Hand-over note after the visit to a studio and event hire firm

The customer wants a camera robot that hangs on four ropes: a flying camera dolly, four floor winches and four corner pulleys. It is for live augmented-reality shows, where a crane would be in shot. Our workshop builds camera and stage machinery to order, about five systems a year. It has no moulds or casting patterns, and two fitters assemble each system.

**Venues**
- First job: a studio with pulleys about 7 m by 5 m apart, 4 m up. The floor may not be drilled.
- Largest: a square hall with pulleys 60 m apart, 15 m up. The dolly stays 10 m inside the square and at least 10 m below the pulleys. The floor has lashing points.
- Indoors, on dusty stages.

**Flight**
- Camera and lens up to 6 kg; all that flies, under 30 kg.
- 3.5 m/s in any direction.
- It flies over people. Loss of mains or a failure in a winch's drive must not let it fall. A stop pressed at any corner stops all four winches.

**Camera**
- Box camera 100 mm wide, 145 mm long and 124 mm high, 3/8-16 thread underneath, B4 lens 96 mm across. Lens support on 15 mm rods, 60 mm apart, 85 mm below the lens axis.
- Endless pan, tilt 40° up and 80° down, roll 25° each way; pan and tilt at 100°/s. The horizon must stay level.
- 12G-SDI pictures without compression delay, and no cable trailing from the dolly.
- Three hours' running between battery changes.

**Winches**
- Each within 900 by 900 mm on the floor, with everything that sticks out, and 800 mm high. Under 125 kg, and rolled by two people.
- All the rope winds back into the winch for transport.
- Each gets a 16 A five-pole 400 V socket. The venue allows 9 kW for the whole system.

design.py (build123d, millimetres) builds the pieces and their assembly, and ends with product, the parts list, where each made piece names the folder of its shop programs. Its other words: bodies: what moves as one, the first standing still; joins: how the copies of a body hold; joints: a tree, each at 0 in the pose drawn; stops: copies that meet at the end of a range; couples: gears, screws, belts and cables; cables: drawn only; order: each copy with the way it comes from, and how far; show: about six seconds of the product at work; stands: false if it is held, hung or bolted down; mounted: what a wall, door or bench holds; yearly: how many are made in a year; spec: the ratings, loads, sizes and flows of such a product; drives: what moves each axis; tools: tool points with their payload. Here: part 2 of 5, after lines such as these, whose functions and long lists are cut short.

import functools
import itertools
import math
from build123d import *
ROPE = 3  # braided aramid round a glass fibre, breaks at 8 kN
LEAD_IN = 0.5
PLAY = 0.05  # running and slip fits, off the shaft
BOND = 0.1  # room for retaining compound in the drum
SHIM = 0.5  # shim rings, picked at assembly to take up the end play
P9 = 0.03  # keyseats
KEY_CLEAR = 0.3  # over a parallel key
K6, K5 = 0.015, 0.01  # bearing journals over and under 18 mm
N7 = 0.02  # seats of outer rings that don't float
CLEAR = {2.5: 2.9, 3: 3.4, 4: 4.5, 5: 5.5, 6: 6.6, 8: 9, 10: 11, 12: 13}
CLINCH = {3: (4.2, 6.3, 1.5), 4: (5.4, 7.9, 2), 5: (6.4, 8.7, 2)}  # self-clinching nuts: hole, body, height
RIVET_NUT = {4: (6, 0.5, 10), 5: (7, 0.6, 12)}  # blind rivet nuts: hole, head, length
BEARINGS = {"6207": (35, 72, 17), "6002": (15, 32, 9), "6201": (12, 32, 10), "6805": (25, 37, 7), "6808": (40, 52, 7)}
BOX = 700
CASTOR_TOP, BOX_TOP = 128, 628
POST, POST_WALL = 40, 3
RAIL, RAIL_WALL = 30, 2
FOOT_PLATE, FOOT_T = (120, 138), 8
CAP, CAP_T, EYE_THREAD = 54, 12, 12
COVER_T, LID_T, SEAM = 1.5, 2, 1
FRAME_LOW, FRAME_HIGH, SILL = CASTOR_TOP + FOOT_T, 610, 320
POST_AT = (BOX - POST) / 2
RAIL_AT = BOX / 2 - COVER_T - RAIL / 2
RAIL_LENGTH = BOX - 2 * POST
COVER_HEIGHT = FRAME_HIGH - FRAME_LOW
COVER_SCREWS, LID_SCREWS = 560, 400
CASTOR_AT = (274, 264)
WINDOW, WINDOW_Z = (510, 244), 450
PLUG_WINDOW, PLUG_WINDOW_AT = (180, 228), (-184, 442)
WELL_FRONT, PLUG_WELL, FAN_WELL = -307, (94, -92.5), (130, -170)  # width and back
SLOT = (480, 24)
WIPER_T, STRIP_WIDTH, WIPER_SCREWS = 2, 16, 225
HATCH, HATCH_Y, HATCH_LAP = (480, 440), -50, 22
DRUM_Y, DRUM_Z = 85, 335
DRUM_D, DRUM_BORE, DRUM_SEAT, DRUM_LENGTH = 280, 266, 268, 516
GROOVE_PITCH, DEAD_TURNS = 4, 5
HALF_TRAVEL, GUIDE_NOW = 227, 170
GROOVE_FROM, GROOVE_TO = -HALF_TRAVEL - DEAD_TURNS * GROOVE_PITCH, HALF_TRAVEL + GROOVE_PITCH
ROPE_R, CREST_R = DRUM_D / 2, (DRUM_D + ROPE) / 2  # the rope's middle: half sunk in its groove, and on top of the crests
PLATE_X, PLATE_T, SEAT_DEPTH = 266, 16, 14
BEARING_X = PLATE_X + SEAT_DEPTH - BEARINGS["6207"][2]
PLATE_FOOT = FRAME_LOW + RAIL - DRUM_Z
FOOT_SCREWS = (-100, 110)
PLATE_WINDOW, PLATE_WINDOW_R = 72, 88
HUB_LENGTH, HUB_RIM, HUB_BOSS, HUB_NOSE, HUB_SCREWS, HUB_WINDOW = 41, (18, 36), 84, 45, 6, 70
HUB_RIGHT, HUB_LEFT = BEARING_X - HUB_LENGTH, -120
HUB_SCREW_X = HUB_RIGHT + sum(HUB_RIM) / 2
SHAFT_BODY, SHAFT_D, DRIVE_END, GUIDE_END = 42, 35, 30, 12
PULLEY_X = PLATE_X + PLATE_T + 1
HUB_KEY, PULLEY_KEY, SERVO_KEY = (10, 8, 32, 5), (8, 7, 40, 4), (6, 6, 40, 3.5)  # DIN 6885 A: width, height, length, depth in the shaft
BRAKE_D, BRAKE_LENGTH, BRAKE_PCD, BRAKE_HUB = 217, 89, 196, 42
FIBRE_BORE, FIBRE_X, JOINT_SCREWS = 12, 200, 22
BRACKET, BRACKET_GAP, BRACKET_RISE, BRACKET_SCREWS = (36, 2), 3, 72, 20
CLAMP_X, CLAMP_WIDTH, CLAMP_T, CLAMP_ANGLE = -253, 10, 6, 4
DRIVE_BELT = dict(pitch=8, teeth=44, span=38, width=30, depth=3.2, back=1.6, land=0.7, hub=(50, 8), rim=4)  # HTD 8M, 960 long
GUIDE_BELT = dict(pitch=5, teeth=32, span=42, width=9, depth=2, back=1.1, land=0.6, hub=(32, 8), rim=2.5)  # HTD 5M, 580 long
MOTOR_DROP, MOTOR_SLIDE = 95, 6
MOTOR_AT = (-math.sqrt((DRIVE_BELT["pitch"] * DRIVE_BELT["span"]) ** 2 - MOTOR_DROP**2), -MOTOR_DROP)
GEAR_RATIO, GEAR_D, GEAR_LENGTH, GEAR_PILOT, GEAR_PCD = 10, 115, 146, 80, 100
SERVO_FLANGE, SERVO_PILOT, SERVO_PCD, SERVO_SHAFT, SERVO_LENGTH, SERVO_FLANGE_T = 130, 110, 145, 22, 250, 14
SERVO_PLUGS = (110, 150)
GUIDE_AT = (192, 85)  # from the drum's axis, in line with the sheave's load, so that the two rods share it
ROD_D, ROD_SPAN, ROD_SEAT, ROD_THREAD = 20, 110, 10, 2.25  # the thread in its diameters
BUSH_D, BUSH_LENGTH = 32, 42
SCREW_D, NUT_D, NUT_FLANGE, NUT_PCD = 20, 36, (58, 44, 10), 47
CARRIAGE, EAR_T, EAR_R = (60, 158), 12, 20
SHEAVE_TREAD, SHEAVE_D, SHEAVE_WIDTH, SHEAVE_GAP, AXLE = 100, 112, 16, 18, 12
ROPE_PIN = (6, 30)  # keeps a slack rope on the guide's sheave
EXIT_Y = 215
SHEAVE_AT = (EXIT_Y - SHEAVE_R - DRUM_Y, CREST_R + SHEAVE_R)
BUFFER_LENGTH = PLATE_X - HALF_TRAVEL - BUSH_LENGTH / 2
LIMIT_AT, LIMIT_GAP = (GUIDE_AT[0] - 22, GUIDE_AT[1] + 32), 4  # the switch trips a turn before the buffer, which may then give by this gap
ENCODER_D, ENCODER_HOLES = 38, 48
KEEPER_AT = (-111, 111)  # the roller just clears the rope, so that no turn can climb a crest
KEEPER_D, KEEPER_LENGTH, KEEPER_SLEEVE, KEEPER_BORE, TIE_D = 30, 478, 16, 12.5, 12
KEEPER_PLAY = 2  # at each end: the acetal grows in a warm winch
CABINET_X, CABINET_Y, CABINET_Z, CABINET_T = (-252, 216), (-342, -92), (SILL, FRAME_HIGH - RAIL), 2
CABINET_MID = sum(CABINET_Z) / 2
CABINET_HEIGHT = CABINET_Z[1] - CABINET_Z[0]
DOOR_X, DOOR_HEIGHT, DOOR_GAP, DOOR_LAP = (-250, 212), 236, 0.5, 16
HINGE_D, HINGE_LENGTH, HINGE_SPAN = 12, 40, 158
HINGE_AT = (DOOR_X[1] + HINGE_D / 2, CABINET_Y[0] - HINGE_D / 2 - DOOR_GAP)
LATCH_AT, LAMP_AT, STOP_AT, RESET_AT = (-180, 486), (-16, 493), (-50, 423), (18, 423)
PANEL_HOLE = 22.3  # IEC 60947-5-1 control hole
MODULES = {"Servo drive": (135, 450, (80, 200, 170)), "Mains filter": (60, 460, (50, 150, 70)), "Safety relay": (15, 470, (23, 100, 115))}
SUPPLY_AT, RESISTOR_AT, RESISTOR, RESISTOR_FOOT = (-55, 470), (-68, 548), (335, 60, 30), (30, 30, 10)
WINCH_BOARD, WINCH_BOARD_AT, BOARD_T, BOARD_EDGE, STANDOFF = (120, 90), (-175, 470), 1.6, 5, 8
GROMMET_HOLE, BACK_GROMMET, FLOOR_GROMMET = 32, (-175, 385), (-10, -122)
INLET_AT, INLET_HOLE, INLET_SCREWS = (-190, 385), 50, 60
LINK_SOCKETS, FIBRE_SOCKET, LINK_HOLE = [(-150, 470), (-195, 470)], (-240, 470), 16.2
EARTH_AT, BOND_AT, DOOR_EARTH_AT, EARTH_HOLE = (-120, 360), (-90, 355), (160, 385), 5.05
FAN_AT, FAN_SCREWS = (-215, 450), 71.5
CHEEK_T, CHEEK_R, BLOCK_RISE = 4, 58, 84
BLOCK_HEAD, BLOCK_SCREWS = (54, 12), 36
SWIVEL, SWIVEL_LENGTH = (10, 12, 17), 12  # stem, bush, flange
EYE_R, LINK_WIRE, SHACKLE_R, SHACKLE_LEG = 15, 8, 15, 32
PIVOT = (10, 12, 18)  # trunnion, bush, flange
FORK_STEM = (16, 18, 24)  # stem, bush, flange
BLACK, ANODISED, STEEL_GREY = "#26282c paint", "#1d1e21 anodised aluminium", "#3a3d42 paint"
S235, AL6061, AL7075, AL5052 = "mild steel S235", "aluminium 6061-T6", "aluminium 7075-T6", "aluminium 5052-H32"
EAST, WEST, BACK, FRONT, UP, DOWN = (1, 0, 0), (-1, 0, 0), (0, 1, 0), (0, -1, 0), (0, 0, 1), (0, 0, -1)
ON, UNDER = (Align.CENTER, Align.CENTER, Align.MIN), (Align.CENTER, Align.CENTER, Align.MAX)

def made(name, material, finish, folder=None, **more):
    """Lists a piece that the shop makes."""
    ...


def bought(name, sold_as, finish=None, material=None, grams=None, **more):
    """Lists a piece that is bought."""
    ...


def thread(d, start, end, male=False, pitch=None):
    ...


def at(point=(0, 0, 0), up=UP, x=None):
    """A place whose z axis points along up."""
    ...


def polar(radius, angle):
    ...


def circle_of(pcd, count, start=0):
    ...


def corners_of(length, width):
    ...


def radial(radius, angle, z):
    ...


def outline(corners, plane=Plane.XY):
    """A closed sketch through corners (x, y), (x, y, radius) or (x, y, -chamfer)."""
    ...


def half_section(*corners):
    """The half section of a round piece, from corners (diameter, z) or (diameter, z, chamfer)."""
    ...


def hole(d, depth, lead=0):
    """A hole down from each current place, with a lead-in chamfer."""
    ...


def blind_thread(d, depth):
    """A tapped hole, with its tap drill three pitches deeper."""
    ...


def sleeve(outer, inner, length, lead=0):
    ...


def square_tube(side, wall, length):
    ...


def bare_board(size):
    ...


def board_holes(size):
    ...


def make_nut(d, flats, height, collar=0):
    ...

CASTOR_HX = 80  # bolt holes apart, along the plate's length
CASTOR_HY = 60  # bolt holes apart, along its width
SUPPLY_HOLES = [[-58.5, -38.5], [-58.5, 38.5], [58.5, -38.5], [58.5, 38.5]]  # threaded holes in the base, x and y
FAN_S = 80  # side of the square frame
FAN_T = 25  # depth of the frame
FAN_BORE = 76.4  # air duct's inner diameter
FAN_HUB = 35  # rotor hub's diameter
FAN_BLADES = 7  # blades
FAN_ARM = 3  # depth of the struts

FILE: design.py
@bought("Fan rotor", "axial fan 80 x 80 x 25, 24 V, 64 m3/h", "dark grey plastic", "pbt, glass-filled, on a steel ring magnet", 30.0)
def make_fan_rotor():
    low, high = FAN_ARM + 0.4, FAN_T - 0.5
    tall, tip = high - low - 0.8, FAN_BORE / 2 - 0.012 * FAN_S - 0.1
    with BuildPart() as blade:
        for r, lean in ((FAN_HUB / 2 - 0.6, 48), (tip + 2, 28)):
            c, s = math.cos(math.radians(lean)), math.sin(math.radians(lean))
            half = tall / s / 2 * 0.94
            with BuildSketch(Plane((r, 0, (low + high) / 2), (0, c, s), (1, 0, 0))):
                with BuildLine():
                    ThreePointArc((-half, 0), (0, half * 0.14 + 0.5 + FAN_S / 150), (half, 0))
                    ThreePointArc((half, 0), (0, half * 0.14), (-half, 0))
                make_face()
        loft()
        with Locations((0, 0, (low + high) / 2)):
            Cylinder(tip, high - low, mode=Mode.INTERSECT)
    with BuildPart() as rotor:
        with Locations((0, 0, (low + high) / 2)):
            Cylinder(FAN_HUB / 2, high - low)
        fillet(rotor.edges().group_by(Axis.Z)[-1], FAN_HUB * 0.04)
        for k in range(FAN_BLADES):
            add(blade.part.rotate(Axis.Z, 360 / FAN_BLADES * k))
    return rotor.part


HOOK_L = 70  # length over all
HOOK_WIRE = 7  # wire diameter
HOOK_WIDE = 35  # width of the wide end
HOOK_EYE = 10  # inner width of the narrow end
HOOK_LOW = 11.3  # height of the gate's rivet
HOOK_TIP = 38.5  # height of the hook's end, where the gate closes


@bought("Tether hook", "snap hook DIN 5299 C 70 x 7, zinc steel, 180 kg", "zinc steel", "mild steel", 35.1)
def make_tether_hook():
    small, big = (HOOK_EYE + HOOK_WIRE) / 2, (HOOK_WIDE - HOOK_WIRE) / 2  # radii of the two ends, to the wire's middle
    high = HOOK_L - 1.5 * HOOK_WIRE - big
    turn = 180 + 2 * math.degrees(math.atan2(big - small, high - HOOK_EYE / 2))
    with BuildPart() as hook:
        with BuildLine(Plane.XZ):  # from the gate's tip over the wide end, down the back and round to the rivet
            Line((small, HOOK_TIP), (small, high))
            top = CenterArc((small - big, high), big, 0, turn)
            end = CenterArc((0, HOOK_EYE / 2), small, turn, 360 - turn)
            Line(top @ 1, end @ 0)
            Line(end @ 1, (small, HOOK_LOW + HOOK_WIRE / 2))
        with BuildSketch(Plane((small, 0, HOOK_LOW + HOOK_WIRE / 2))):
            Circle(HOOK_WIRE / 2)
        sweep()
        with Locations(*[(small, s * HOOK_WIRE * 0.68, z) for s in (-1, 1) for z in (HOOK_LOW + HOOK_WIRE * 0.25, HOOK_TIP - HOOK_WIRE * 0.1)]):
            Box(2 * HOOK_WIRE, HOOK_WIRE, 2 * HOOK_WIRE, mode=Mode.SUBTRACT)  # both ends are flattened, to go into the gate's forks
        with Locations((small - 0.83 * HOOK_WIRE, 0, HOOK_TIP + 0.45 * HOOK_WIRE)):
            Box(2 * HOOK_WIRE, HOOK_WIRE, 0.44 * HOOK_WIRE, mode=Mode.SUBTRACT)  # the notch that holds the gate's pin under load
        with Locations(Location((small, 0, HOOK_LOW), (90, 0, 0))):
            Cylinder(0.175 * HOOK_WIRE + 0.05, HOOK_WIRE, mode=Mode.SUBTRACT)
    return hook.part


@bought("Tether gate", "snap hook DIN 5299 C 70 x 7, zinc steel, 180 kg", "zinc steel", "mild steel", 9.9)
def make_tether_gate():
    with BuildPart() as gate:
        with Locations(((HOOK_EYE + HOOK_WIRE) / 2, 0, HOOK_LOW)):
            with Locations((0, 0, -HOOK_WIRE / 2)):
                Cylinder(HOOK_WIRE / 2, HOOK_TIP - HOOK_LOW + 1.34 * HOOK_WIRE, align=ON)
            Box(2 * HOOK_WIRE, 0.36 * HOOK_WIRE, 1.56 * HOOK_WIRE, mode=Mode.SUBTRACT)  # fork round the rivet
            with Locations((0, 0, HOOK_TIP - HOOK_LOW - 0.15 * HOOK_WIRE)):
                Box(2 * HOOK_WIRE, 0.36 * HOOK_WIRE, 2 * HOOK_WIRE, align=ON, mode=Mode.SUBTRACT)  # fork round the hook's end
    return gate.part


# ======== Winch: frame and covers


@made("Frame post", S235, BLACK)
def make_frame_post():
    return square_tube(POST, POST_WALL, BOX_TOP - CAP_T - FRAME_LOW)


@made("Frame rail", S235, BLACK)
def make_frame_rail():
    with BuildPart() as rail:
        add(square_tube(RAIL, RAIL_WALL, RAIL_LENGTH))
        for end in (-1, 1):
            with Locations(at((0, -RAIL / 2, end * COVER_SCREWS / 2), FRONT)):
                hole(RIVET_NUT[5][0], RAIL_WALL, RIVET_NUT[5][1])
            for side in (-1, 1):  # for the nuts of lid, floor, cabinet and earth
                with Locations(at((side * RAIL / 2, 0, end * LID_SCREWS / 2), (side, 0, 0))):
                    hole(RIVET_NUT[5][0], RAIL_WALL, RIVET_NUT[5][1])
    return rail.part


@made("Bearer", S235, BLACK)
def make_bearer():
    with BuildPart() as bearer:
        add(square_tube(RAIL, RAIL_WALL, 2 * RAIL_AT - RAIL))
        for y in FOOT_SCREWS:
            with Locations(at((RAIL / 2, 0, DRUM_Y + y), EAST)):
                hole(CLEAR[8], RAIL_WALL)
            with Locations(at((-RAIL / 2, 0, DRUM_Y + y), WEST)):  # way in for the screw and its key
                hole(16, RAIL_WALL)
    return bearer.part


@made("Foot plate", S235, BLACK)
def make_foot_plate():
    with BuildPart() as plate:
        with BuildSketch():
            with Locations(tuple(BOX / 2 - size / 2 - middle for size, middle in zip(FOOT_PLATE, CASTOR_AT))):
                RectangleRounded(*FOOT_PLATE, 4)
            with GridLocations(CASTOR_HY, CASTOR_HX, 2, 2):
                Circle(4, mode=Mode.SUBTRACT)
        extrude(amount=FOOT_T)
    return plate.part


@made("Post cap", S235, BLACK)
def make_post_cap():
    with BuildPart() as cap:
        with BuildSketch():
            RectangleRounded(CAP, CAP, 5)
            Circle(EYE_THREAD / 2, mode=Mode.SUBTRACT)
        extrude(amount=CAP_T)
    return cap.part


COVER_MID = (FRAME_LOW + FRAME_HIGH) / 2
COVER_HOLES = corners_of(COVER_SCREWS, COVER_HEIGHT - RAIL)
SILL_HOLES = [(x * COVER_SCREWS / 2, SILL - RAIL / 2 - COVER_MID) for x in (-1, 1)]
LID_HOLES = [(a * LID_SCREWS / 2, b * RAIL_AT)[::turn] for a in (-1, 1) for b in (-1, 1) for turn in (1, -1)]
FLOOR_HOLES = corners_of(LID_SCREWS, 2 * RAIL_AT)
HATCH_HOLES = corners_of(HATCH[0] - HATCH_LAP, HATCH[1] - HATCH_LAP)
WIPER_HOLES = [(x, (SLOT[1] + STRIP_WIDTH) / 2) for x in (-WIPER_SCREWS, 0, WIPER_SCREWS)]  # from the slot's middle
WIPER_NUTS = [(x, EXIT_Y + side * y) for side in (-1, 1) for x, y in WIPER_HOLES]


def cover(screws, window=None, window_at=None):
    with BuildPart() as panel:
        with BuildSketch():
            RectangleRounded(RAIL_LENGTH - 2 * SEAM, COVER_HEIGHT, 2)
            with Locations(*screws):
                Circle(CLEAR[5] / 2, mode=Mode.SUBTRACT)
            if window:
                with Locations((window_at[0], window_at[1] - COVER_MID)):
                    RectangleRounded(*window, 3, mode=Mode.SUBTRACT)
        extrude(amount=COVER_T)
    return panel.part


@made("Front cover", AL5052, STEEL_GREY)
def make_front_cover():
    return cover(COVER_HOLES + SILL_HOLES, WINDOW, (0, WINDOW_Z))


@made("Plug cover", AL5052, STEEL_GREY)
def make_plug_cover():
    return cover(COVER_HOLES, PLUG_WINDOW, (-PLUG_WINDOW_AT[0], PLUG_WINDOW_AT[1]))


@made("Plain cover", AL5052, STEEL_GREY)
def make_plain_cover():
    return cover(COVER_HOLES)


def cross(half, x, y):
    """A square sheet, less a notch at each corner."""
    quarter = [(half, y, 2), (x, y, 3), (x, half, 2)]
    return outline([(a * u, b * v, r) for a, b in ((1, 1), (-1, 1), (-1, -1), (1, -1)) for u, v, r in quarter[::a * b]])


@made("Lid", AL5052, "#b9babd paint")
def make_lid():
    with BuildPart() as lid:
        with BuildSketch():
            add(cross(BOX / 2, *[POST_AT - CAP / 2 - SEAM] * 2))
            with Locations((0, EXIT_Y)):
                SlotOverall(*SLOT, mode=Mode.SUBTRACT)
            with Locations(*WIPER_NUTS):
                Circle(CLINCH[4][0] / 2, mode=Mode.SUBTRACT)
            with Locations(*LID_HOLES):
                Circle(CLEAR[5] / 2, mode=Mode.SUBTRACT)
            with Locations((0, HATCH_Y)):
                RectangleRounded(HATCH[0] - 2 * HATCH_LAP, HATCH[1] - 2 * HATCH_LAP, 15, mode=Mode.SUBTRACT)
                with Locations(*HATCH_HOLES):
                    Circle(CLINCH[4][0] / 2, mode=Mode.SUBTRACT)
        extrude(amount=LID_T)
    return lid.part


@made("Hatch", AL5052, "aluminium")
def make_hatch():
    with BuildPart() as hatch:
        with BuildSketch():
            RectangleRounded(*HATCH, 8)
            with Locations(*HATCH_HOLES):
                Circle(CLEAR[4] / 2, mode=Mode.SUBTRACT)
        extrude(amount=COVER_T)
    return hatch.part


def beside_slot(inner, t):
    """A strip along one side of the lid's slot, whose middle is y = 0."""
    outer = SLOT[1] / 2 + STRIP_WIDTH
    with BuildPart() as strip:
        with BuildSketch():
            with Locations((0, (inner + outer) / 2)):
                RectangleRounded(SLOT[0] + 20, outer - inner, 3)
            with Locations(*WIPER_HOLES):
                Circle(CLEAR[4] / 2, mode=Mode.SUBTRACT)
        extrude(amount=t)
    return strip.part


@made("Rope wiper", "rubber EPDM", "black rubber")
def make_rope_wiper():  # one of two halves; one comes off to let the rope's socket in
    return beside_slot((ROPE + 1) / 2, WIPER_T)


@made("Wiper strip", AL5052, "aluminium")
def make_wiper_strip():
    return beside_slot(SLOT[1] / 2, COVER_T)


@made("Floor cover", AL5052, STEEL_GREY)
def make_floor_cover():
    with BuildPart() as floor:
        with BuildSketch():
            add(cross(BOX / 2 - COVER_T, *[BOX / 2 - size - SEAM for size in FOOT_PLATE]))
            with Locations(*FLOOR_HOLES):
                Circle(CLEAR[5] / 2, mode=Mode.SUBTRACT)
            with Locations((0, DRUM_Y + MOTOR_AT[0])):  # air for the motor
                with GridLocations(24, 0, 12, 1):
                    SlotOverall(110, 8, rotation=90, mode=Mode.SUBTRACT)
        extrude(amount=COVER_T)
    return floor.part


# ======== Winch: drum and drive

ROD_SPOTS = [(GUIDE_AT[0], GUIDE_AT[1] + side * ROD_SPAN / 2) for side in (-1, 1)]
ENCODER_SPOTS = [(GUIDE_AT[0], GUIDE_AT[1] + side * ENCODER_HOLES / 2) for side in (-1, 1)]
BELT_ANGLE = math.degrees(math.atan2(MOTOR_AT[1], MOTOR_AT[0]))
GUIDE_ANGLE = math.degrees(math.atan2(GUIDE_AT[1], GUIDE_AT[0]))
PLATE_SEATS = [round(BEARINGS[number][1] - N7, 2) for number in ("6207", "6002")] + [ROD_D]
PLATE_BACK = [(140, PLATE_FOOT, 3), (140, -70, 30), (220, -10, 30), (220, 165, 20), (150, 165, 20), (110, 130, 30), (-130, 130, 16)]


def bearing_plate(front, inner_face):
    """What the two plates share; the origin is on the drum's axis."""
    with BuildPart() as plate:
        with BuildSketch():
            add(outline(PLATE_BACK + front))
            with Locations(*circle_of(2 * PLATE_WINDOW_R, 4, 45)):
                Circle(PLATE_WINDOW / 2, mode=Mode.SUBTRACT)
        extrude(amount=PLATE_T)
        for spot, seat, depth, through in [((0, 0), PLATE_SEATS[0], SEAT_DEPTH, 62), (GUIDE_AT, PLATE_SEATS[1], BEARINGS["6002"][2], 26), *[(s, ROD_D, ROD_SEAT, CLEAR[8]) for s in ROD_SPOTS]]:
            with Locations(at((*spot, inner_face), UP if inner_face else DOWN)):
                hole(seat, depth, LEAD_IN)
                hole(through, PLATE_T)
        with Locations((*KEEPER_AT, PLATE_T)):
            hole(CLEAR[6], PLATE_T)
        with Locations((*LIMIT_AT, PLATE_T)):  # M12 x 1 for the limit switch
            hole(12, PLATE_T)
        with Locations(*[at((x, PLATE_FOOT, PLATE_T / 2), FRONT) for x in FOOT_SCREWS]):
            blind_thread(8, 20)
    return plate.part


@made("Brake plate", AL6061, "aluminium")
def make_brake_plate():
    with BuildPart() as plate:
        add(bearing_plate([(-130, PLATE_FOOT, 3)], PLATE_T))
        with Locations(*[(x, y, PLATE_T) for x, y in circle_of(BRAKE_PCD, 4)]):
            hole(CLEAR[8], PLATE_T)
    return plate.part


@made("Drive plate", AL6061, "aluminium")
def make_drive_plate():
    nose = round(MOTOR_AT[0]) - 70
    with BuildPart() as plate:
        add(bearing_plate([(-130, -28, 30), (nose, -28, 40), (nose, PLATE_FOOT + 9, 40), (-160, PLATE_FOOT + 9, 20), (-145, PLATE_FOOT, 20)], 0))
        with BuildSketch():  # the gearbox slides to tighten the belt
            with Locations(Location(MOTOR_AT, BELT_ANGLE)):
                SlotCenterToCenter(MOTOR_SLIDE, GEAR_PILOT + 0.2)
                with Locations(*circle_of(GEAR_PCD, 4, 45)):
                    SlotCenterToCenter(MOTOR_SLIDE, CLEAR[8])
        extrude(amount=PLATE_T, mode=Mode.SUBTRACT)
        for spots, d in ((ENCODER_SPOTS, 3), (BRACKET_HOLES, 4)):
            with Locations(*[(x, y, PLATE_T) for x, y in spots]):
                hole(d, PLATE_T)
    return plate.part


@made("Rope drum", AL6061, "#5b5d60 anodised aluminium")
def make_rope_drum():  # the rope groove is cut as a left-hand thread of GROOVE_PITCH, and drawn plain like one
    end, left, right = DRUM_LENGTH / 2, HUB_LEFT - HUB_RIM[0], HUB_RIGHT + HUB_RIM[0]
    with BuildPart() as drum:
        revolve(half_section((DRUM_SEAT, -end, 1), (DRUM_D, -end, LEAD_IN), (DRUM_D, end, LEAD_IN), (DRUM_SEAT, end, 1),
                             (DRUM_SEAT, right), (DRUM_BORE, right), (DRUM_BORE, left), (DRUM_SEAT, left)), Axis.Z)
        with Locations(*[radial(DRUM_D / 2, 30 + 360 * k / HUB_SCREWS, HUB_SCREW_X) for k in range(HUB_SCREWS)]):
            hole(CLEAR[6], 8)
        with Locations(*[radial(DRUM_D / 2, side * CLAMP_ANGLE, CLAMP_X) for side in (-1, 1)]):
            hole(4, 8)
        with Locations(radial(DRUM_D / 2, 4 * CLAMP_ANGLE, CLAMP_X)):  # the fibre goes in here
            hole(3.5, 8)
    return drum.part


def keyway(bore, key, length):
    """A DIN 6885 keyway along z, toward +x."""
    width, height, _, depth = key
    Box(bore / 2 - depth + height + KEY_CLEAR, width, length, align=(Align.MIN, Align.CENTER, Align.MIN), mode=Mode.SUBTRACT)


@made("Drum hub", AL7075, "aluminium")
def make_drum_hub():
    low, high = HUB_RIM
    with BuildPart() as hub:
        revolve(half_section((SHAFT_D, 0, LEAD_IN), (HUB_BOSS, 0, LEAD_IN), (HUB_BOSS, low), (DRUM_SEAT - BOND, low, 1), (DRUM_SEAT - BOND, high, LEAD_IN),
                             (HUB_NOSE, high), (HUB_NOSE, HUB_LENGTH, LEAD_IN), (SHAFT_D, HUB_LENGTH, LEAD_IN)), Axis.Z)
        with Locations(*[(x, y, high) for x, y in circle_of(166, HUB_SCREWS)]):  # lightening
            hole(HUB_WINDOW, high - low)
        with Locations(*[radial(DRUM_SEAT / 2, 30 + 360 * k / HUB_SCREWS, (low + high) / 2) for k in range(HUB_SCREWS)]):
            blind_thread(6, 13)
        keyway(SHAFT_D, HUB_KEY, HUB_LENGTH)
    return hub.part


DRIVE_TIP = PULLEY_X + DRIVE_BELT["hub"][1] + DRIVE_BELT["width"] + 2 * DRIVE_BELT["rim"]
GUIDE_TIP = PULLEY_X + GUIDE_BELT["hub"][1] + GUIDE_BELT["width"] + 2 * GUIDE_BELT["rim"]
KEYSEATS = [(HUB_RIGHT + HUB_LENGTH / 2, SHAFT_D, HUB_KEY), (BRAKE_HUB / 2 - BEARING_X, SHAFT_D, HUB_KEY), ((PULLEY_X + DRIVE_TIP) / 2, DRIVE_END, PULLEY_KEY)]


@made("Drum shaft", "alloy steel 42CrMo4", "bright steel")
def make_drum_shaft():
    seat = SHAFT_D + K6
    with BuildPart() as shaft:
        revolve(half_section((0, -GUIDE_TIP), (GUIDE_END, -GUIDE_TIP, LEAD_IN), (GUIDE_END, -PULLEY_X), (seat, -PULLEY_X, 1), (seat, HUB_LEFT), (SHAFT_BODY, HUB_LEFT, LEAD_IN),
                             (SHAFT_BODY, HUB_RIGHT, LEAD_IN), (seat, HUB_RIGHT), (seat, PULLEY_X, 1), (DRIVE_END, PULLEY_X), (DRIVE_END, DRIVE_TIP, 1), (0, DRIVE_TIP)), Axis.Z)
        with Locations((0, 0, DRIVE_TIP)):  # the fibre's way to its rotary joint
            hole(FIBRE_BORE, DRIVE_TIP - FIBRE_X + 5, LEAD_IN)
        with Locations(radial(SHAFT_BODY / 2, 0, FIBRE_X)):
            hole(5.5, SHAFT_BODY / 2)
        for z, d, (width, _, length, depth) in KEYSEATS:
            with BuildSketch(Plane(at((d / 2, 0, z), EAST, UP))):
                SlotOverall(length, width - P9)
            extrude(amount=-depth, mode=Mode.SUBTRACT)
    return shaft.part


BRACKET_FACE = DRIVE_TIP + BRACKET_GAP + BRACKET[1]
BRACKET_HOLES = [(side * BRACKET_SCREWS / 2, BRACKET_RISE + 18) for side in (-1, 1)]
JOINT_HOLES = circle_of(JOINT_SCREWS, 2)


@made("Joint bracket", AL5052, "aluminium")
def make_joint_bracket():
    """Reaches over the drive pulley; z = 0 is the drive plate's outer face."""
    (wide, t), y, high = BRACKET, BRACKET_RISE, BRACKET_FACE - PLATE_X - PLATE_T
    with BuildPart() as bracket:
        extrude(outline([(y + 26, 0), (y + 26, t), (y + t, t, t), (y + t, high, 2 * t), (-14, high), (-14, high - t), (y, high - t, t), (y, 0, 2 * t)], Plane.YZ), wide / 2, both=True)
        for spots, z, d in ((BRACKET_HOLES, t, CLEAR[4]), (JOINT_HOLES, high, CLINCH[3][0]), ([(0, 0)], high, FIBRE_BORE + 1)):
            with Locations(*[(u, v, z) for u, v in spots]):
                hole(d, t)
    return bracket.part


FIBRE_JOINT = "fibre-optic rotary joint 12 mm, one single-mode channel"


@bought("Fibre joint", FIBRE_JOINT, "stainless steel", "stainless steel")
def make_fibre_joint():
    with BuildPart() as stator:
        with BuildSketch():
            SlotCenterToCenter(JOINT_SCREWS, 8)
            Circle(8)
            with Locations(*JOINT_HOLES):
                Circle(CLEAR[3] / 2, mode=Mode.SUBTRACT)
        extrude(amount=2)
        Cylinder(4, 12, align=UNDER)
    return stator.part


@bought("Fibre joint rotor", FIBRE_JOINT, "stainless steel", "stainless steel")
def make_fibre_joint_rotor():
    with BuildPart() as rotor:
        revolve(half_section((0, -25), (FIBRE_BORE - PLAY, -25, LEAD_IN), (FIBRE_BORE - PLAY, -5), (8.1, -5), (8.1, -12.1), (0, -12.1)), Axis.Z)
    return rotor.part


@made("Drum spacer", AL6061, "aluminium")
def make_drum_spacer():
    return sleeve(HUB_NOSE, SHAFT_D + 0.2, BEARING_X - BRAKE_HUB - SHIM + HUB_LEFT - HUB_LENGTH, LEAD_IN)


@made("Rope clamp", AL6061, "aluminium")
def make_rope_clamp():
    with BuildPart() as clamp:
        with BuildSketch():
            with Locations((DRUM_D / 2, 0)):
                Rectangle(30, 34)
            Circle(DRUM_D / 2 + CLAMP_T, mode=Mode.INTERSECT)
            Circle(DRUM_D / 2, mode=Mode.SUBTRACT)
            with Locations((DRUM_D / 2, 0)):  # pinches the rope's end
                Circle(ROPE - 0.5, mode=Mode.SUBTRACT)
        extrude(amount=CLAMP_WIDTH)
        with Locations(*[radial(DRUM_D / 2 + CLAMP_T, side * CLAMP_ANGLE, CLAMP_WIDTH / 2) for side in (-1, 1)]):
            hole(CLEAR[4], CLAMP_T + 1)
    return clamp.part


@bought("Rope coil", "braided aramid rope 3 mm with glass fibre core, 103 m", "#1b1b1b plastic", "aramid rope", 750)
def make_rope_coil():
    turns = (GUIDE_NOW - GROOVE_FROM) // GROOVE_PITCH
    ridges = [(2 * ROPE_R + (ROPE if k % 2 else ROPE / 2), GROOVE_FROM + k * GROOVE_PITCH / 2) for k in range(2 * turns + 1)]
    with BuildPart() as coil:
        revolve(half_section((DRUM_D, GROOVE_FROM), *ridges, (DRUM_D, ridges[-1][1])), Axis.Z)
    return coil.part


BRAKE = "spring-applied brake set to 100 N m, 24 V 85 W, bore 35, 217 x 89"


@bought("Drum brake", BRAKE, "zinc steel", "steel and copper", 8400, threads=[thread(8, (x, y, 0), (x, y, 16)) for x, y in circle_of(BRAKE_PCD, 4)])
def make_drum_brake():
    with BuildPart() as brake:
        revolve(half_section((76, 0), (BRAKE_D, 0, 1), (BRAKE_D, 18), (208, 18), (208, 30), (BRAKE_D, 30), (BRAKE_D, BRAKE_LENGTH, 4), (60, BRAKE_LENGTH),
                             (60, 46), (76, 46), (76, 30), (176, 30), (176, 18), (76, 18)), Axis.Z)
        with Locations(*[at((x, y, 0), DOWN) for x, y in circle_of(BRAKE_PCD, 4)]):
            hole(8, 16)
    return brake.part


@bought("Drum brake rotor", BRAKE, "dark grey", "steel and friction lining", 900)
def make_drum_brake_rotor():
    low = PLATE_X - BEARING_X
    with BuildPart() as rotor:
        revolve(half_section((SHAFT_D, low, LEAD_IN), (HUB_NOSE, low), (HUB_NOSE, low + 2), (70, low + 2), (70, 18.2), (174, 18.2), (174, 29.8), (70, 29.8),
                             (70, low + BRAKE_HUB), (SHAFT_D, low + BRAKE_HUB, LEAD_IN)), Axis.Z)
        keyway(SHAFT_D, HUB_KEY, 2 * BRAKE_HUB)
    return rotor.part


GEARBOX, SERVO = "planetary gearbox 120 mm, 10:1, helical, lip seals", "AC servo motor 2.2 kW, 400 V, 3000 rpm, 7 N m, holding brake 9 N m, multi-turn encoder"
OUTPUT_KEY_Z = KEYSEATS[2][0] - PLATE_X


@bought("Gearbox", GEARBOX, "grey steel", "steel and aluminium", 4600,
        threads=[thread(8, (x, y, 0), (x, y, -18)) for x, y in circle_of(GEAR_PCD, 4, 45)] + [thread(8, (x, y, -GEAR_LENGTH), (x, y, 16 - GEAR_LENGTH)) for x, y in circle_of(SERVO_PCD, 4, 45)])
def make_gearbox():
    with BuildPart() as case:
        revolve(half_section((0, -GEAR_LENGTH), (GEAR_D, -GEAR_LENGTH), (GEAR_D, 0, 1), (GEAR_PILOT, 0), (GEAR_PILOT, 4, LEAD_IN), (0, 4)), Axis.Z)
        with BuildSketch(Plane.XY.offset(-GEAR_LENGTH)):
            RectangleRounded(SERVO_FLANGE, SERVO_FLANGE, 12)
        extrude(amount=16)
        revolve(half_section((0, -GEAR_LENGTH), (SERVO_PILOT, -GEAR_LENGTH), (SERVO_PILOT, 5 - GEAR_LENGTH), (40.1, 5 - GEAR_LENGTH), (40.1, -80), (84, -80), (84, -30),
                             (DRIVE_END + 0.1, -30), (DRIVE_END + 0.1, 4), (0, 4)), Axis.Z, mode=Mode.SUBTRACT)
        with Locations(*circle_of(GEAR_PCD, 4, 45)):
            hole(8, 18)
        with Locations(*[at((x, y, -GEAR_LENGTH), DOWN) for x, y in circle_of(SERVO_PCD, 4, 45)]):
            hole(8, 16)
    return case.part


@bought("Gearbox input", GEARBOX, "bright steel", "steel", 450)
def make_gearbox_input():
    with BuildPart() as sun:
        revolve(half_section((SERVO_SHAFT, 8 - GEAR_LENGTH, LEAD_IN), (40, 8 - GEAR_LENGTH), (40, -80.5), (0, -80.5), (0, 56 - GEAR_LENGTH), (SERVO_SHAFT, 56 - GEAR_LENGTH)), Axis.Z)
        with Locations((0, 0, 8 - GEAR_LENGTH)):
            keyway(SERVO_SHAFT, SERVO_KEY, 48)
    return sun.part


@bought("Gearbox output", GEARBOX, "bright steel", "steel", 1900)
def make_gearbox_output():
    tip, (width, _, length, depth) = DRIVE_TIP - PLATE_X, PULLEY_KEY
    with BuildPart() as carrier:
        revolve(half_section((0, -79.9), (83, -79.9), (83, -30.1), (DRIVE_END, -30.1), (DRIVE_END, tip, 1), (0, tip)), Axis.Z)
        with BuildSketch(Plane(at((DRIVE_END / 2, 0, OUTPUT_KEY_Z), EAST, UP))):
            SlotOverall(length, width - P9)
        extrude(amount=-depth, mode=Mode.SUBTRACT)
    return carrier.part


@bought("Servo motor", SERVO, "black paint", "steel, copper and aluminium", 11500)
def make_servo_motor():
    with BuildPart() as motor:
        with BuildSketch():
            RectangleRounded(SERVO_FLANGE, SERVO_FLANGE, 12)
            with Locations(*circle_of(SERVO_PCD, 4, 45)):
                Circle(CLEAR[8] / 2, mode=Mode.SUBTRACT)
        extrude(amount=-SERVO_FLANGE_T)
        with BuildSketch(Plane.XY.offset(-SERVO_FLANGE_T)):
            RegularPolygon(SERVO_FLANGE / 2 - 1, 8, major_radius=False, rotation=22.5)
        extrude(amount=SERVO_FLANGE_T - SERVO_LENGTH)
        Cylinder(SERVO_PILOT / 2, 4, align=ON)
        Cylinder(50, SERVO_LENGTH + 30, align=UNDER)  # encoder cover
        with Locations(*[(SERVO_FLANGE / 2 + 14, 0, -z) for z in SERVO_PLUGS]):  # M23 power and feedback plugs
            Box(32, 28, 28)
            Cylinder(12, 34, rotation=(-90, 0, 0), align=ON)
        with Locations((0, 0, 4)):
            hole(SERVO_SHAFT + 0.1, 184)
    return motor.part


@bought("Servo shaft", SERVO, "bright steel", "steel", 690)
def make_servo_shaft():
    with BuildPart() as shaft:
        revolve(half_section((0, -179.9), (SERVO_SHAFT, -179.9), (SERVO_SHAFT, 54, 1), (0, 54)), Axis.Z)
        width, height, length, depth = SERVO_KEY
        with BuildSketch(Plane(at((depth - SERVO_SHAFT / 2, 0, 30), WEST, UP))):  # comes with its key
            SlotOverall(length, width)
        extrude(amount=height)
    return shaft.part


def pitch_radius(belt):
    return belt["pitch"] * belt["teeth"] / (2 * math.pi)


def belt_middle(belt):
    return belt["hub"][1] + belt["rim"] + belt["width"] / 2


def make_timing_belt(belt):
    """Drawn round two equal pulleys, at the origin and along +x."""
    r, pitch, run = pitch_radius(belt), belt["pitch"], belt["pitch"] * belt["span"]

    def along(s, out):
        side, s = divmod(s, run + math.pi * r)
        turn = max(s - run, 0) / r
        x, y = min(s, run) + (r + out) * math.sin(turn), (r + out) * math.cos(turn)
        return (run - x, -y) if side else (x, y)

    land, tip = 0.03 - belt["land"], -belt["land"] - belt["depth"]
    tooth = [(-0.31, land), (-0.16, tip), (0.16, tip), (0.31, land)]
    with BuildPart() as loop:
        with BuildSketch():
            with Locations((run / 2, 0)):
                SlotCenterToCenter(run, 2 * (r + belt["back"]))
            add(outline([along((k + 0.5 + u) * pitch, out) for k in range(belt["teeth"] + 2 * belt["span"]) for u, out in tooth]), mode=Mode.SUBTRACT)
        extrude(amount=belt["width"] / 2, both=True)
    return loop.part


def make_timing_pulley(belt, bore, key=None):
    (hub, hub_length), r, step = belt["hub"], pitch_radius(belt) - belt["land"], 360 / belt["teeth"]
    low, high = hub_length + belt["rim"] - 1, hub_length + belt["rim"] + belt["width"] + 1
    gap = [(-0.35, r), (-0.21, r - belt["depth"] - 0.3), (0.21, r - belt["depth"] - 0.3), (0.35, r)]
    with BuildPart() as pulley:
        Cylinder(hub / 2, hub_length, align=ON)
        extrude(outline([polar(radius, 90 + (k + 0.5 + u) * step) for k in range(belt["teeth"]) for u, radius in gap], Plane.XY.offset(low)), high - low)
        with Locations((0, 0, hub_length), (0, 0, high)):
            Cylinder(r + belt["depth"], belt["rim"] - 1, align=ON)
        Hole(bore / 2)
        if key:
            keyway(bore, key, 2 * high)
        with Locations(radial(hub / 2, -90, hub_length / 2)):
            hole(5, hub / 2)
    return pulley.part


for name, belt, bore, key, form, cords in (("Drive", DRIVE_BELT, DRIVE_END, PULLEY_KEY, "8", "carbon"), ("Guide", GUIDE_BELT, GUIDE_END, None, "5", "glass")):
    teeth, (hub, hub_length) = belt["teeth"] + 2 * belt["span"], belt["hub"]
    bought(f"{name} belt", f"timing belt round-tooth {form} mm, {belt['width']} wide, endless, {teeth * belt['pitch']} long, {teeth} teeth, {cords} cords", "black rubber", "rubber", flexible=True)(functools.partial(make_timing_belt, belt))
    bought(f"{name} pulley", f"timing pulley HTD {form}M, {belt['teeth']} teeth, {belt['width']} mm belt, bore {bore}", "aluminium", "aluminium",
           threads=[thread(5, (0, -hub / 2, hub_length / 2), (0, -bore / 2, hub_length / 2))])(functools.partial(make_timing_pulley, belt, bore, key))


# ======== Winch: rope guide


def tapped_rod(d, length, size):
    with BuildPart() as rod:
        revolve(half_section((0, -length / 2), (d, -length / 2, LEAD_IN), (d, length / 2, LEAD_IN), (0, length / 2)), Axis.Z)
        with Locations(at((0, 0, length / 2)), at((0, 0, -length / 2), DOWN)):
            blind_thread(size, ROD_THREAD * size)
    return rod.part


@made("Guide rod", "hardened shaft steel", "ground steel")
def make_guide_rod():
    return tapped_rod(ROD_D - 0.01, 2 * (PLATE_X + ROD_SEAT), 8)


@made("Tie rod", "stainless steel 303", "stainless steel")
def make_tie_rod():
    return tapped_rod(TIE_D, 2 * PLATE_X, 6)


@made("Keeper roller", "acetal (POM)", "white plastic")
def make_keeper_roller():
    return sleeve(KEEPER_D, KEEPER_BORE, KEEPER_LENGTH)


@made("Keeper sleeve", "acetal (POM)", "white plastic")
def make_keeper_sleeve():
    return sleeve(KEEPER_SLEEVE, KEEPER_BORE, PLATE_X - KEEPER_LENGTH / 2 - KEEPER_PLAY)


@bought("Buffer", "elastomer buffer sleeve 36 x 18, for a 20 mm rod", "black rubber", "rubber")
def make_buffer():
    return sleeve(BUSH_D + 4, ROD_D - 0.6, BUFFER_LENGTH)


EAR_AT = (SHEAVE_AT[0] - GUIDE_AT[0], SHEAVE_AT[1] - GUIDE_AT[1])
ROPE_PIN_AT = tuple(a + b for a, b in zip(EAR_AT, polar(SHEAVE_D / 2 + 1 + ROPE_PIN[0] / 2, -45)))
NUT_HOLES = circle_of(NUT_PCD, 4, 45)
BUSH_SEAT = BUSH_D + PLAY


@made("Carriage", AL6061, "aluminium")
def make_carriage():
    (x, y), (wide, high) = EAR_AT, CARRIAGE
    with BuildPart() as carriage:
        with BuildSketch():
            RectangleRounded(wide, high, 12)
        extrude(amount=BUSH_LENGTH)
        corner = EAR_R * math.sqrt(2)
        extrude(outline([(0, high / 2), (-wide / 2, high / 2, 16), (x, y + corner, 14), (x - corner, y, 14), (-wide / 2, -5, 16), (-wide / 2, -30), (0, -30)]), EAR_T)
        with Locations((0, 0, BUSH_LENGTH)):
            hole(NUT_D, BUSH_LENGTH, LEAD_IN)
            with GridLocations(0, ROD_SPAN, 1, 2):
                hole(BUSH_SEAT, BUSH_LENGTH, LEAD_IN)
            with Locations(*NUT_HOLES):
                blind_thread(5, 13)
        with Locations((x, y, EAR_T)):
            hole(AXLE, EAR_T, LEAD_IN)
        with Locations((*ROPE_PIN_AT, EAR_T)):
            hole(ROPE_PIN[0], EAR_T)
    return carriage.part


@bought("Rope pin", "ISO2338 {}x{}".format(*ROPE_PIN))
def make_rope_pin():
    d, length = ROPE_PIN
    with BuildPart() as pin:
        revolve(half_section((0, 0), (d, 0, LEAD_IN), (d, length, LEAD_IN), (0, length)), Axis.Z)
    return pin.part


BALL_SCREW, SCREW_END = "ball screw and nut 20 x 4, left-hand, thread 531 long, ends machined", PLATE_X - SHIM


@bought("Ball screw", BALL_SCREW, "bright steel", "bearing steel", threads=[thread(SCREW_D, (0, 0, -SCREW_END), (0, 0, SCREW_END), True, GROOVE_PITCH)])
def make_ball_screw():
    journal = BEARINGS["6002"][0] + K5
    side = [(0, GUIDE_TIP), (GUIDE_END, GUIDE_TIP, LEAD_IN), (GUIDE_END, PULLEY_X), (journal, PULLEY_X, LEAD_IN), (journal, SCREW_END), (SCREW_D, SCREW_END, LEAD_IN)]
    with BuildPart() as screw:
        revolve(half_section(*side, *[(d, -z, *lead) for d, z, *lead in side[::-1]]), Axis.Z)
    return screw.part

@bought("Ball nut", BALL_SCREW, "grey steel", "bearing steel", threads=[thread(SCREW_D, (0, 0, -32), (0, 0, NUT_FLANGE[2]), False, GROOVE_PITCH)])
def make_ball_nut():
    with BuildPart() as nut:
        with BuildSketch():
            Circle(NUT_FLANGE[0] / 2)
            Rectangle(*NUT_FLANGE[:2], mode=Mode.INTERSECT)
            with Locations(*NUT_HOLES):
                Circle(CLEAR[5] / 2, mode=Mode.SUBTRACT)
        extrude(amount=NUT_FLANGE[2])
        Cylinder((NUT_D - PLAY) / 2, 32, align=UNDER)
        Hole(SCREW_D / 2)
    return nut.part


@made("Sheave", AL6061, ANODISED)
def make_sheave():
    _, seat, width = BEARINGS["6201"]
    side, root = SHEAVE_WIDTH / 2, (ROPE + 1) / 2
    apex = SHEAVE_TREAD / 2 + root - root * math.sqrt(2)
    with BuildPart() as sheave:
        revolve(half_section((26, -side), (SHEAVE_D, -side, LEAD_IN), (SHEAVE_D, side, LEAD_IN), (seat - N7, side, LEAD_IN), (seat - N7, -width / 2), (26, -width / 2)), Axis.Z)
        revolve(outline([(apex, 0, root), (apex + side, -side), (apex + side, side)], Plane.XZ), Axis.Z, mode=Mode.SUBTRACT)  # the flanks lead a slack rope back
    return sheave.part


@made("Sheave spacer", "stainless steel 303", "stainless steel")
def make_sheave_spacer():
    return sleeve(17, AXLE + 0.2, (SHEAVE_GAP - BEARINGS["6201"][2]) / 2, 0.3)


@bought("Load pin", "strain-gauge load pin 12 mm, 5 kN, M12 end", "stainless steel", "stainless steel", threads=[thread(12, (0, 0, -30), (0, 0, -46), True)])
def make_load_pin():
    with BuildPart() as pin:
        revolve(half_section((0, -46), (AXLE, -46, 1), (AXLE, 0), (24, 0), (24, 14, 1), (0, 14)), Axis.Z)
    return pin.part


@bought("Limit switch", "inductive proximity switch M12 x 1, 24 V, 8 mm on all metals, NC", "nickel", "brass", 28, threads=[thread(12, (0, 0, 0), (0, 0, 40), True, 1)])
def make_limit_switch():
    with BuildPart() as switch:
        revolve(half_section((0, 0), (12, 0, LEAD_IN), (12, 40), (8, 40), (8, 44), (0, 44)), Axis.Z)
    return switch.part


LIMIT_X = HALF_TRAVEL + BUSH_LENGTH / 2 + LIMIT_GAP
ENCODER = "incremental encoder 38 mm, blind hollow shaft 12, RS-422, 5 V"  # checked against the servo's own, it tells of a broken belt


@bought("Guide encoder", ENCODER, "black paint", "aluminium", 110)
def make_guide_encoder():
    with BuildPart() as encoder:
        with BuildSketch():
            SlotCenterToCenter(ENCODER_HOLES, 9, rotation=90)
            with GridLocations(0, ENCODER_HOLES, 1, 2):
                Circle(CLEAR[3] / 2, mode=Mode.SUBTRACT)
        extrude(amount=2)
        revolve(half_section((0, 0), (ENCODER_D, 0), (ENCODER_D, 38, 2), (0, 38)), Axis.Z)
        Cylinder(10.3, 25, align=ON, mode=Mode.SUBTRACT)
        with Locations(radial(ENCODER_D / 2, 180, 8)):  # way in for the set screw
            hole(5, ENCODER_D / 2)
    return encoder.part


@bought("Guide encoder hub", ENCODER, "stainless steel", "stainless steel", threads=[thread(4, (-10, 0, 7), (-GUIDE_END / 2, 0, 7))])
def make_guide_encoder_hub():
    with BuildPart() as hub:
        add(sleeve(20, GUIDE_END, 23.9, 0.3))
        with Locations(radial(10, 180, 7)):
            hole(4, 10)
    return hub.part


# ======== Winch: control cabinet

INSIDE_BACK = CABINET_Y[1] - CABINET_T
DOOR_FACE = CABINET_Y[0] - DOOR_GAP - CABINET_T


def module_screws(size):
    return [(0, side * (size[1] / 2 - 15)) for side in (-1, 1)]


SUPPLY_SCREWS = [(v, u) for u, v in SUPPLY_HOLES]
RESISTOR_SCREWS = [side * (RESISTOR[0] - RESISTOR_FOOT[0]) / 2 for side in (-1, 1)]
BACK_HOLES = ([(x + u, z + v, CLEAR[4]) for x, z, size in MODULES.values() for u, v in module_screws(size)]
              + [(SUPPLY_AT[0] + u, SUPPLY_AT[1] + v, CLEAR[3]) for u, v in SUPPLY_SCREWS]
              + [(RESISTOR_AT[0] + u, RESISTOR_AT[1], CLEAR[4]) for u in RESISTOR_SCREWS]
              + [(WINCH_BOARD_AT[0] + u, WINCH_BOARD_AT[1] + v, 4.2) for u, v in board_holes(WINCH_BOARD)] + [(*BACK_GROMMET, GROMMET_HOLE), (*EARTH_AT, EARTH_HOLE), (*BOND_AT, EARTH_HOLE)])
TRAY_SCREWS = [(side * LID_SCREWS / 2, -RAIL_AT) for side in (-1, 1)]


@made("Cabinet tray", AL5052, BLACK)
def make_cabinet_tray():
    t, front, back, high = CABINET_T, CABINET_Y[0] + CABINET_T, CABINET_Y[1], CABINET_HEIGHT / 2
    angle = [(back - t, high), (back - t, t - high, t), (front, t - high), (front, -high), (back, -high, 2 * t), (back, high)]
    with BuildPart() as tray:
        extrude(outline(angle, Plane.YZ.offset(CABINET_X[0] + t)), CABINET_X[1] - CABINET_X[0] - 2 * t, EAST)
        for x, z, d in BACK_HOLES:
            with Locations(at((x, back, z - CABINET_MID), BACK)):
                hole(d, t)
        with Locations(*[(x, y, t - high) for x, y in TRAY_SCREWS]):
            hole(CLEAR[5], t)
        with Locations((*FLOOR_GROMMET, t - high)):
            hole(GROMMET_HOLE, t)
    return tray.part


def well(width, back):
    """A channel beside the cabinet that keeps fingers from the belts; it is welded to a side cover."""
    t, high = COVER_T, (CABINET_HEIGHT - SEAM) / 2
    half = [(back - t, high - t, t), (WELL_FRONT, high - t), (WELL_FRONT, high), (back, high, 2 * t)]
    with BuildPart() as channel:
        extrude(outline(half + [(y, -z, *r) for y, z, *r in half[::-1]], Plane.YZ), width / 2, both=True)
    return channel.part


@made("Plug well", AL5052, STEEL_GREY)
def make_plug_well():
    return well(*PLUG_WELL)


@made("Fan well", AL5052, STEEL_GREY)
def make_fan_well():
    return well(*FAN_WELL)


@made("Cabinet roof", AL5052, BLACK)
def make_cabinet_roof():
    with BuildPart() as roof:
        with BuildSketch():
            with Locations((sum(CABINET_X) / 2, sum(CABINET_Y) / 2)):
                Rectangle(CABINET_X[1] - CABINET_X[0] - 2 * CABINET_T, CABINET_Y[1] - CABINET_Y[0] - 2 * CABINET_T)
            with Locations(*TRAY_SCREWS):
                Circle(CLEAR[5] / 2, mode=Mode.SUBTRACT)
        extrude(amount=CABINET_T)
    return roof.part


def cabinet_side(holes, vents_at, vents):
    """Drawn as it stands, with the winch's y along x; z = 0 in the sketch is the cabinet's middle."""
    with BuildPart() as side:
        with BuildSketch():
            with Locations(((sum(CABINET_Y) + CABINET_T) / 2, 0)):
                Rectangle(CABINET_Y[1] - CABINET_Y[0] - CABINET_T, CABINET_HEIGHT)
            for y, z, d in holes:
                with Locations((y, z - CABINET_MID)):
                    Circle(d / 2, mode=Mode.SUBTRACT)
            with Locations((vents_at[0], vents_at[1] - CABINET_MID)):
                with GridLocations(9, 0, vents[0], 1):
                    SlotOverall(vents[1], 5, rotation=90, mode=Mode.SUBTRACT)
        extrude(amount=CABINET_T)
    return side.part


INLET_HOLES = corners_of(INLET_SCREWS, INLET_SCREWS)[::2]
FAN_HOLES = corners_of(FAN_SCREWS, FAN_SCREWS)[::2]


@made("Plug side", AL5052, BLACK)
def make_plug_side():
    holes = [(*INLET_AT, INLET_HOLE), *[(INLET_AT[0] - u, INLET_AT[1] + v, CLINCH[4][0]) for u, v in INLET_HOLES], *[(*spot, LINK_HOLE) for spot in (*LINK_SOCKETS, FIBRE_SOCKET)]]
    return cabinet_side(holes, (-215, 535), (14, 44))


@made("Fan side", AL5052, BLACK)
def make_fan_side():
    return cabinet_side([(FAN_AT[0] + u, FAN_AT[1] + v, CLEAR[4]) for u, v in FAN_HOLES], FAN_AT, (7, 58))


@made("Door frame", AL5052, BLACK)
def make_door_frame():
    right = HINGE_AT[0] + HINGE_D / 2
    with BuildPart() as frame:
        with BuildSketch():
            with Locations(((CABINET_X[0] + right) / 2, 0)):
                Rectangle(right - CABINET_X[0], CABINET_HEIGHT)
            with Locations((sum(DOOR_X) / 2, 0)):
                RectangleRounded(DOOR_X[1] - DOOR_X[0] - 2 * DOOR_LAP, DOOR_HEIGHT - 2 * DOOR_LAP, 6, mode=Mode.SUBTRACT)
        extrude(amount=CABINET_T)
    return frame.part


@made("Door", AL5052, "#303236 paint")
def make_door():
    with BuildPart() as door:
        with BuildSketch():
            with Locations((sum(DOOR_X) / 2, 0)):
                RectangleRounded(DOOR_X[1] - DOOR_X[0], DOOR_HEIGHT, 3)
            with Locations(*[(x, z - CABINET_MID) for x, z in (LATCH_AT, LAMP_AT, STOP_AT, RESET_AT)]):
                Circle(PANEL_HOLE / 2, mode=Mode.SUBTRACT)
            with Locations((RESET_AT[0], RESET_AT[1] - CABINET_MID + PANEL_HOLE / 2)):  # the button's key
                Rectangle(3.4, 3.4, mode=Mode.SUBTRACT)
            with Locations((DOOR_EARTH_AT[0], DOOR_EARTH_AT[1] - CABINET_MID)):
                Circle(EARTH_HOLE / 2, mode=Mode.SUBTRACT)
        extrude(amount=CABINET_T)
    return door.part


HINGE = "weld-on hinge 40 x 12, aluminium, with drive-in pin"


@bought("Hinge knuckle", HINGE, "aluminium", AL6061)
def make_hinge_knuckle():
    with BuildPart() as half:
        Cylinder(HINGE_D / 2, HINGE_LENGTH / 2, align=UNDER)
        Box(6, HINGE_D / 2 + DOOR_GAP, HINGE_LENGTH / 2, align=(Align.CENTER, Align.MIN, Align.MAX))
        Hole(3)
    return half.part


@bought("Hinge pin", HINGE, "stainless steel", "stainless steel")
def make_hinge_pin():
    with BuildPart() as pin:
        revolve(half_section((0, -HINGE_LENGTH / 2), (6, -HINGE_LENGTH / 2, LEAD_IN), (6, HINGE_LENGTH / 2, LEAD_IN), (0, HINGE_LENGTH / 2)), Axis.Z)
    return pin.part


@bought("Hinge socket", HINGE, "aluminium", AL6061)
def make_hinge_socket():
    with BuildPart() as half:
        add(sleeve(HINGE_D, 6.1, HINGE_LENGTH / 2))
        with Locations((-4, HINGE_D / 2 - CABINET_T, 0)):
            Box(8, 5, HINGE_LENGTH / 2, align=(Align.MAX, Align.MAX, Align.MIN))
    return half.part


LATCH = "lockable cabinet swing handle with quarter-turn cam, 22 mm hole"


@bought("Latch housing", LATCH, "chrome", "zinc", threads=[thread(22, (0, 0, 0), (0, 0, -9), True, 1.5)])
def make_latch_housing():
    with BuildPart() as housing:
        with BuildSketch():
            with Locations((0, -43)):
                SlotOverall(116, 30, rotation=90)
        extrude(amount=5)
        chamfer(housing.edges().group_by(Axis.Z)[-1], 1.5)
        Cylinder(11, 9, align=UNDER)
        Hole(5.05)
    return housing.part


@bought("Latch nut", LATCH, "zinc steel", "zinc", threads=[thread(22, (0, 0, 0), (0, 0, 5), False, 1.5)])
def make_latch_nut():
    return make_nut(22, 27, 5)


@bought("Latch handle", LATCH, "chrome", "zinc")
def make_latch_handle():
    with BuildPart() as handle:
        with BuildSketch(Plane.XY.offset(5.2)):
            with Locations((0, -40)):
                SlotOverall(100, 20, rotation=90)
        extrude(amount=10)
        chamfer(handle.edges().group_by(Axis.Z)[-1], 3)
        with Locations((0, 0, 5.2)):
            Cylinder(5, 17.4, align=UNDER)
    return handle.part


@bought("Latch cam", LATCH, "zinc steel", "steel")
def make_latch_cam():
    grip = 2 * CABINET_T + DOOR_GAP
    with BuildPart() as cam:
        extrude(outline([(10, -9.2), (-24, -9.2), (-34, -grip), (-63, -grip), (-63, -grip - 3), (-35, -grip - 3), (-25, -12.2), (10, -12.2)], Plane.XZ), 9, both=True)
        Hole(5)
    return cam.part


def make_module(size, fins):
    """A cased unit that is screwed to the cabinet's back, with a terminal strip at each end of its face."""
    with BuildPart() as module:
        Box(*size[:2], size[2] - 8, align=ON)
        with GridLocations(0, size[1] - 24, 1, 2):
            Box(size[0] - 6, 12, size[2], align=ON)
        if fins:
            with Locations((size[0] / 2, 0, size[2] / 3)):
                with Locations(*[(0, 0, (k - fins / 2) * 10) for k in range(fins)]):
                    Box(24, size[1], 6, mode=Mode.SUBTRACT)
        with Locations(*[at((u, v, 0), DOWN) for u, v in module_screws(size)]):
            hole(4, 8)
    return module.part


for name, sold_as, finish, grams, fins in (("Servo drive", "servo drive 400 V 3-phase, 6 A, 18 A peak, EtherCAT, safe torque off", "dark grey plastic", 2300, 6),
                                           ("Mains filter", "mains filter 3-phase 400 V 16 A with circuit breaker", "aluminium", 700, 0),
                                           ("Safety relay", "safety relay 24 V, two channels, manual reset, 4 contacts 6 A", "yellow plastic", 200, 0)):
    size = MODULES[name][2]
    bought(name, sold_as, finish, "electronics", grams, threads=[thread(4, (u, v, 0), (u, v, 8)) for u, v in module_screws(size)])(functools.partial(make_module, size, fins))


@bought("Braking resistor", "braking resistor 100 ohm 600 W, aluminium case on feet, thermal switch", "aluminium", "aluminium", 1100,
        threads=[thread(4, (x, 0, 0), (x, 0, 8)) for x in RESISTOR_SCREWS])
def make_braking_resistor():
    """Its feet keep the hot case off the cabinet's wall."""
    with BuildPart() as resistor:
        with Locations(*[(x, 0) for x in RESISTOR_SCREWS]):
            Box(*RESISTOR_FOOT, align=ON)
        with Locations((0, 0, RESISTOR_FOOT[2])):
            Box(*RESISTOR, align=ON)
        with Locations((0, 0, RESISTOR_FOOT[2] + RESISTOR[2])):
            with GridLocations(0, 10, 1, 5):
                Box(RESISTOR[0], 4, 8, mode=Mode.SUBTRACT)
        with Locations(*[at((x, 0, 0), DOWN) for x in RESISTOR_SCREWS]):
            hole(4, 8)
    return resistor.part


@made("Winch board", "FR4", "green")
def make_winch_board():
    return bare_board(WINCH_BOARD)


@bought("Mains inlet", "IEC 60309 panel inlet 16 A 400 V, 3P+N+E", "light grey plastic", "PA6", 150)
def make_mains_inlet():
    with BuildPart() as inlet:
        with BuildSketch():
            RectangleRounded(75, 75, 6)
            with Locations(*INLET_HOLES):
                Circle(CLEAR[4] / 2, mode=Mode.SUBTRACT)
        extrude(amount=6)
        revolve(half_section((0, -22), (INLET_HOLE - 1, -22), (INLET_HOLE - 1, 0), (56, 0), (56, 38, 1), (0, 38)), Axis.Z)
    return inlet.part


@bought("Mains connector", "IEC 60309 cable connector 16 A 400 V, 3P+N+E", "light grey plastic", "PA6", 170)
def make_mains_connector():
    with BuildPart() as connector:
        revolve(half_section((56, 12, 1), (64, 12), (64, 48), (52, 56), (48, 84), (28, 92), (26, 104), (0, 104), (0, 38), (56, 38)), Axis.Z)
    return connector.part


FIBRE_COUPLER = "panel coupler for single-mode fibre, M16"
bought("Fibre socket nut", FIBRE_COUPLER, "nickel", "brass", threads=[thread(16, (0, 0, 0), (0, 0, 3), False, 1.5)])(functools.partial(make_nut, 16, 19, 3))


@bought("Fibre socket", FIBRE_COUPLER, "nickel", "brass", threads=[thread(16, (0, 0, -15), (0, 0, 0), True, 1.5)])
def make_fibre_socket():
    with BuildPart() as socket:
        revolve(half_section((3, -15), (16, -15, LEAD_IN), (16, 0), (20, 0), (20, 4, LEAD_IN), (12, 4), (12, 12), (3, 12)), Axis.Z)
    return socket.part


@bought("Grommet", "rubber grommet for a 32 mm hole, 2 mm sheet", "black rubber", "rubber")
def make_grommet():
    with BuildPart() as grommet:
        revolve(half_section((26, -2), (35, -2, 1), (35, 0), (GROMMET_HOLE, 0), (GROMMET_HOLE, CABINET_T), (38, CABINET_T), (38, CABINET_T + 2, 1), (26, CABINET_T + 2)), Axis.Z)
    return grommet.part


bought("Linear bush", "linear ball bush 20 x 32 x 42, standard, 882 N", "ground steel", "bearing steel", 87)(functools.partial(sleeve, BUSH_D, ROD_D + 0.02, BUSH_LENGTH, LEAD_IN))


# ======== Corner pulley: the origin is the sheave's centre

HEAD_HOLES = [(side * BLOCK_SCREWS / 2, BLOCK_RISE + BLOCK_HEAD[1] / 2) for side in (-1, 1)]


@made("Block cheek", AL7075, ANODISED)
def make_block_cheek():
    half, top = BLOCK_HEAD[0] / 2, BLOCK_RISE + BLOCK_HEAD[1] + 2
    with BuildPart() as cheek:
        with BuildSketch():
            Circle(CHEEK_R)
            add(outline([polar(CHEEK_R, 20), (half, top, 5), (-half, top, 5), polar(CHEEK_R, 160)]))
            Circle((AXLE + 0.2) / 2, mode=Mode.SUBTRACT)
            with Locations(*HEAD_HOLES):
                Circle(CLEAR[5] / 2, mode=Mode.SUBTRACT)
        extrude(amount=CHEEK_T)
    return cheek.part


@made("Block head", AL7075, ANODISED)
def make_block_head():
    with BuildPart() as head:
        Box(BLOCK_HEAD[0], SHEAVE_GAP, BLOCK_HEAD[1], align=ON)
        with Locations((0, 0, BLOCK_HEAD[1])):
            hole(SWIVEL[1], BLOCK_HEAD[1], LEAD_IN)
        with Locations(*[at((x, SHEAVE_GAP / 2, BLOCK_HEAD[1] / 2), BACK) for x, _ in HEAD_HOLES]):
            hole(5, SHEAVE_GAP)
    return head.part


def make_flanged_bush(bore, outside, flange):
    with BuildPart() as bush:
        revolve(half_section((bore, 1 - SWIVEL_LENGTH), (outside + N7, 1 - SWIVEL_LENGTH, 0.3), (outside + N7, 0), (flange, 0), (flange, 1), (bore, 1, 0.3)), Axis.Z)
    return bush.part


def stem(d):
    return [(0, STEM_END), (8, STEM_END, 0.8), (8, STEM_SHOULDER), (d - PLAY, STEM_SHOULDER, 0.3), (d - PLAY, 0)]


bought("Swivel bush", "flanged sintered bronze bush 10 x 12 x 12", "bronze", "sintered bronze")(functools.partial(make_flanged_bush, *SWIVEL))
bought("Fork bush", "flanged composite bush 16 x 18 x 12, flange 24", "grey steel", "steel, bronze and PTFE")(functools.partial(make_flanged_bush, *FORK_STEM))
bought("Pivot bush", "flanged composite bush 10 x 12 x 12, flange 18", "grey steel", "steel, bronze and PTFE")(functools.partial(make_flanged_bush, *PIVOT))
STEM_PLAY = 0.1
STEM_SHOULDER, STEM_END = -SWIVEL_LENGTH - 1 - STEM_PLAY, -SWIVEL_LENGTH - 14
STEM_THREAD = thread(8, (0, 0, STEM_END), (0, 0, STEM_SHOULDER), True)
EYE_RISE = 4 + EYE_R + LINK_WIRE / 2 - 2


@bought("Swivel eye", "shouldered swivel eye 10 mm, M8 end, high-tensile steel, 750 kg", "zinc steel", "alloy steel 42CrMo4", threads=[STEM_THREAD])
def make_swivel_eye():
    with BuildPart() as eye:
        revolve(half_section(*stem(SWIVEL[0]), (SWIVEL[2], 0), (SWIVEL[2], 6, 2), (0, 6)), Axis.Z)
        with Locations((0, 0, EYE_RISE)):
            Torus(EYE_R, LINK_WIRE / 2, rotation=(90, 0, 0))
    return eye.part


SHACKLE = "dee shackle 8 mm with screw pin, 750 kg"
SHACKLE_SIDE = SHACKLE_R + LINK_WIRE / 2


@bought("Shackle", SHACKLE, "zinc steel", "steel", threads=[thread(LINK_WIRE, (0, SHACKLE_SIDE - LINK_WIRE, 0), (0, SHACKLE_SIDE, 0))])
def make_shackle():
    with BuildPart() as bow:
        with BuildLine(Plane.YZ):
            Line((SHACKLE_R, 6), (SHACKLE_R, SHACKLE_LEG))
            CenterArc((0, SHACKLE_LEG), SHACKLE_R, 0, 180)
            Line((-SHACKLE_R, SHACKLE_LEG), (-SHACKLE_R, 6))
        with BuildSketch(Plane.XY.offset(6)):
            with Locations((0, SHACKLE_R)):
                Circle(LINK_WIRE / 2 - 0.01)
        sweep()
        with Locations(*[at((0, side * SHACKLE_R, 0), BACK) for side in (-1, 1)]):
            Cylinder(LINK_WIRE + 1, LINK_WIRE)
            Cylinder(LINK_WIRE / 2, LINK_WIRE, mode=Mode.SUBTRACT)
    return bow.part
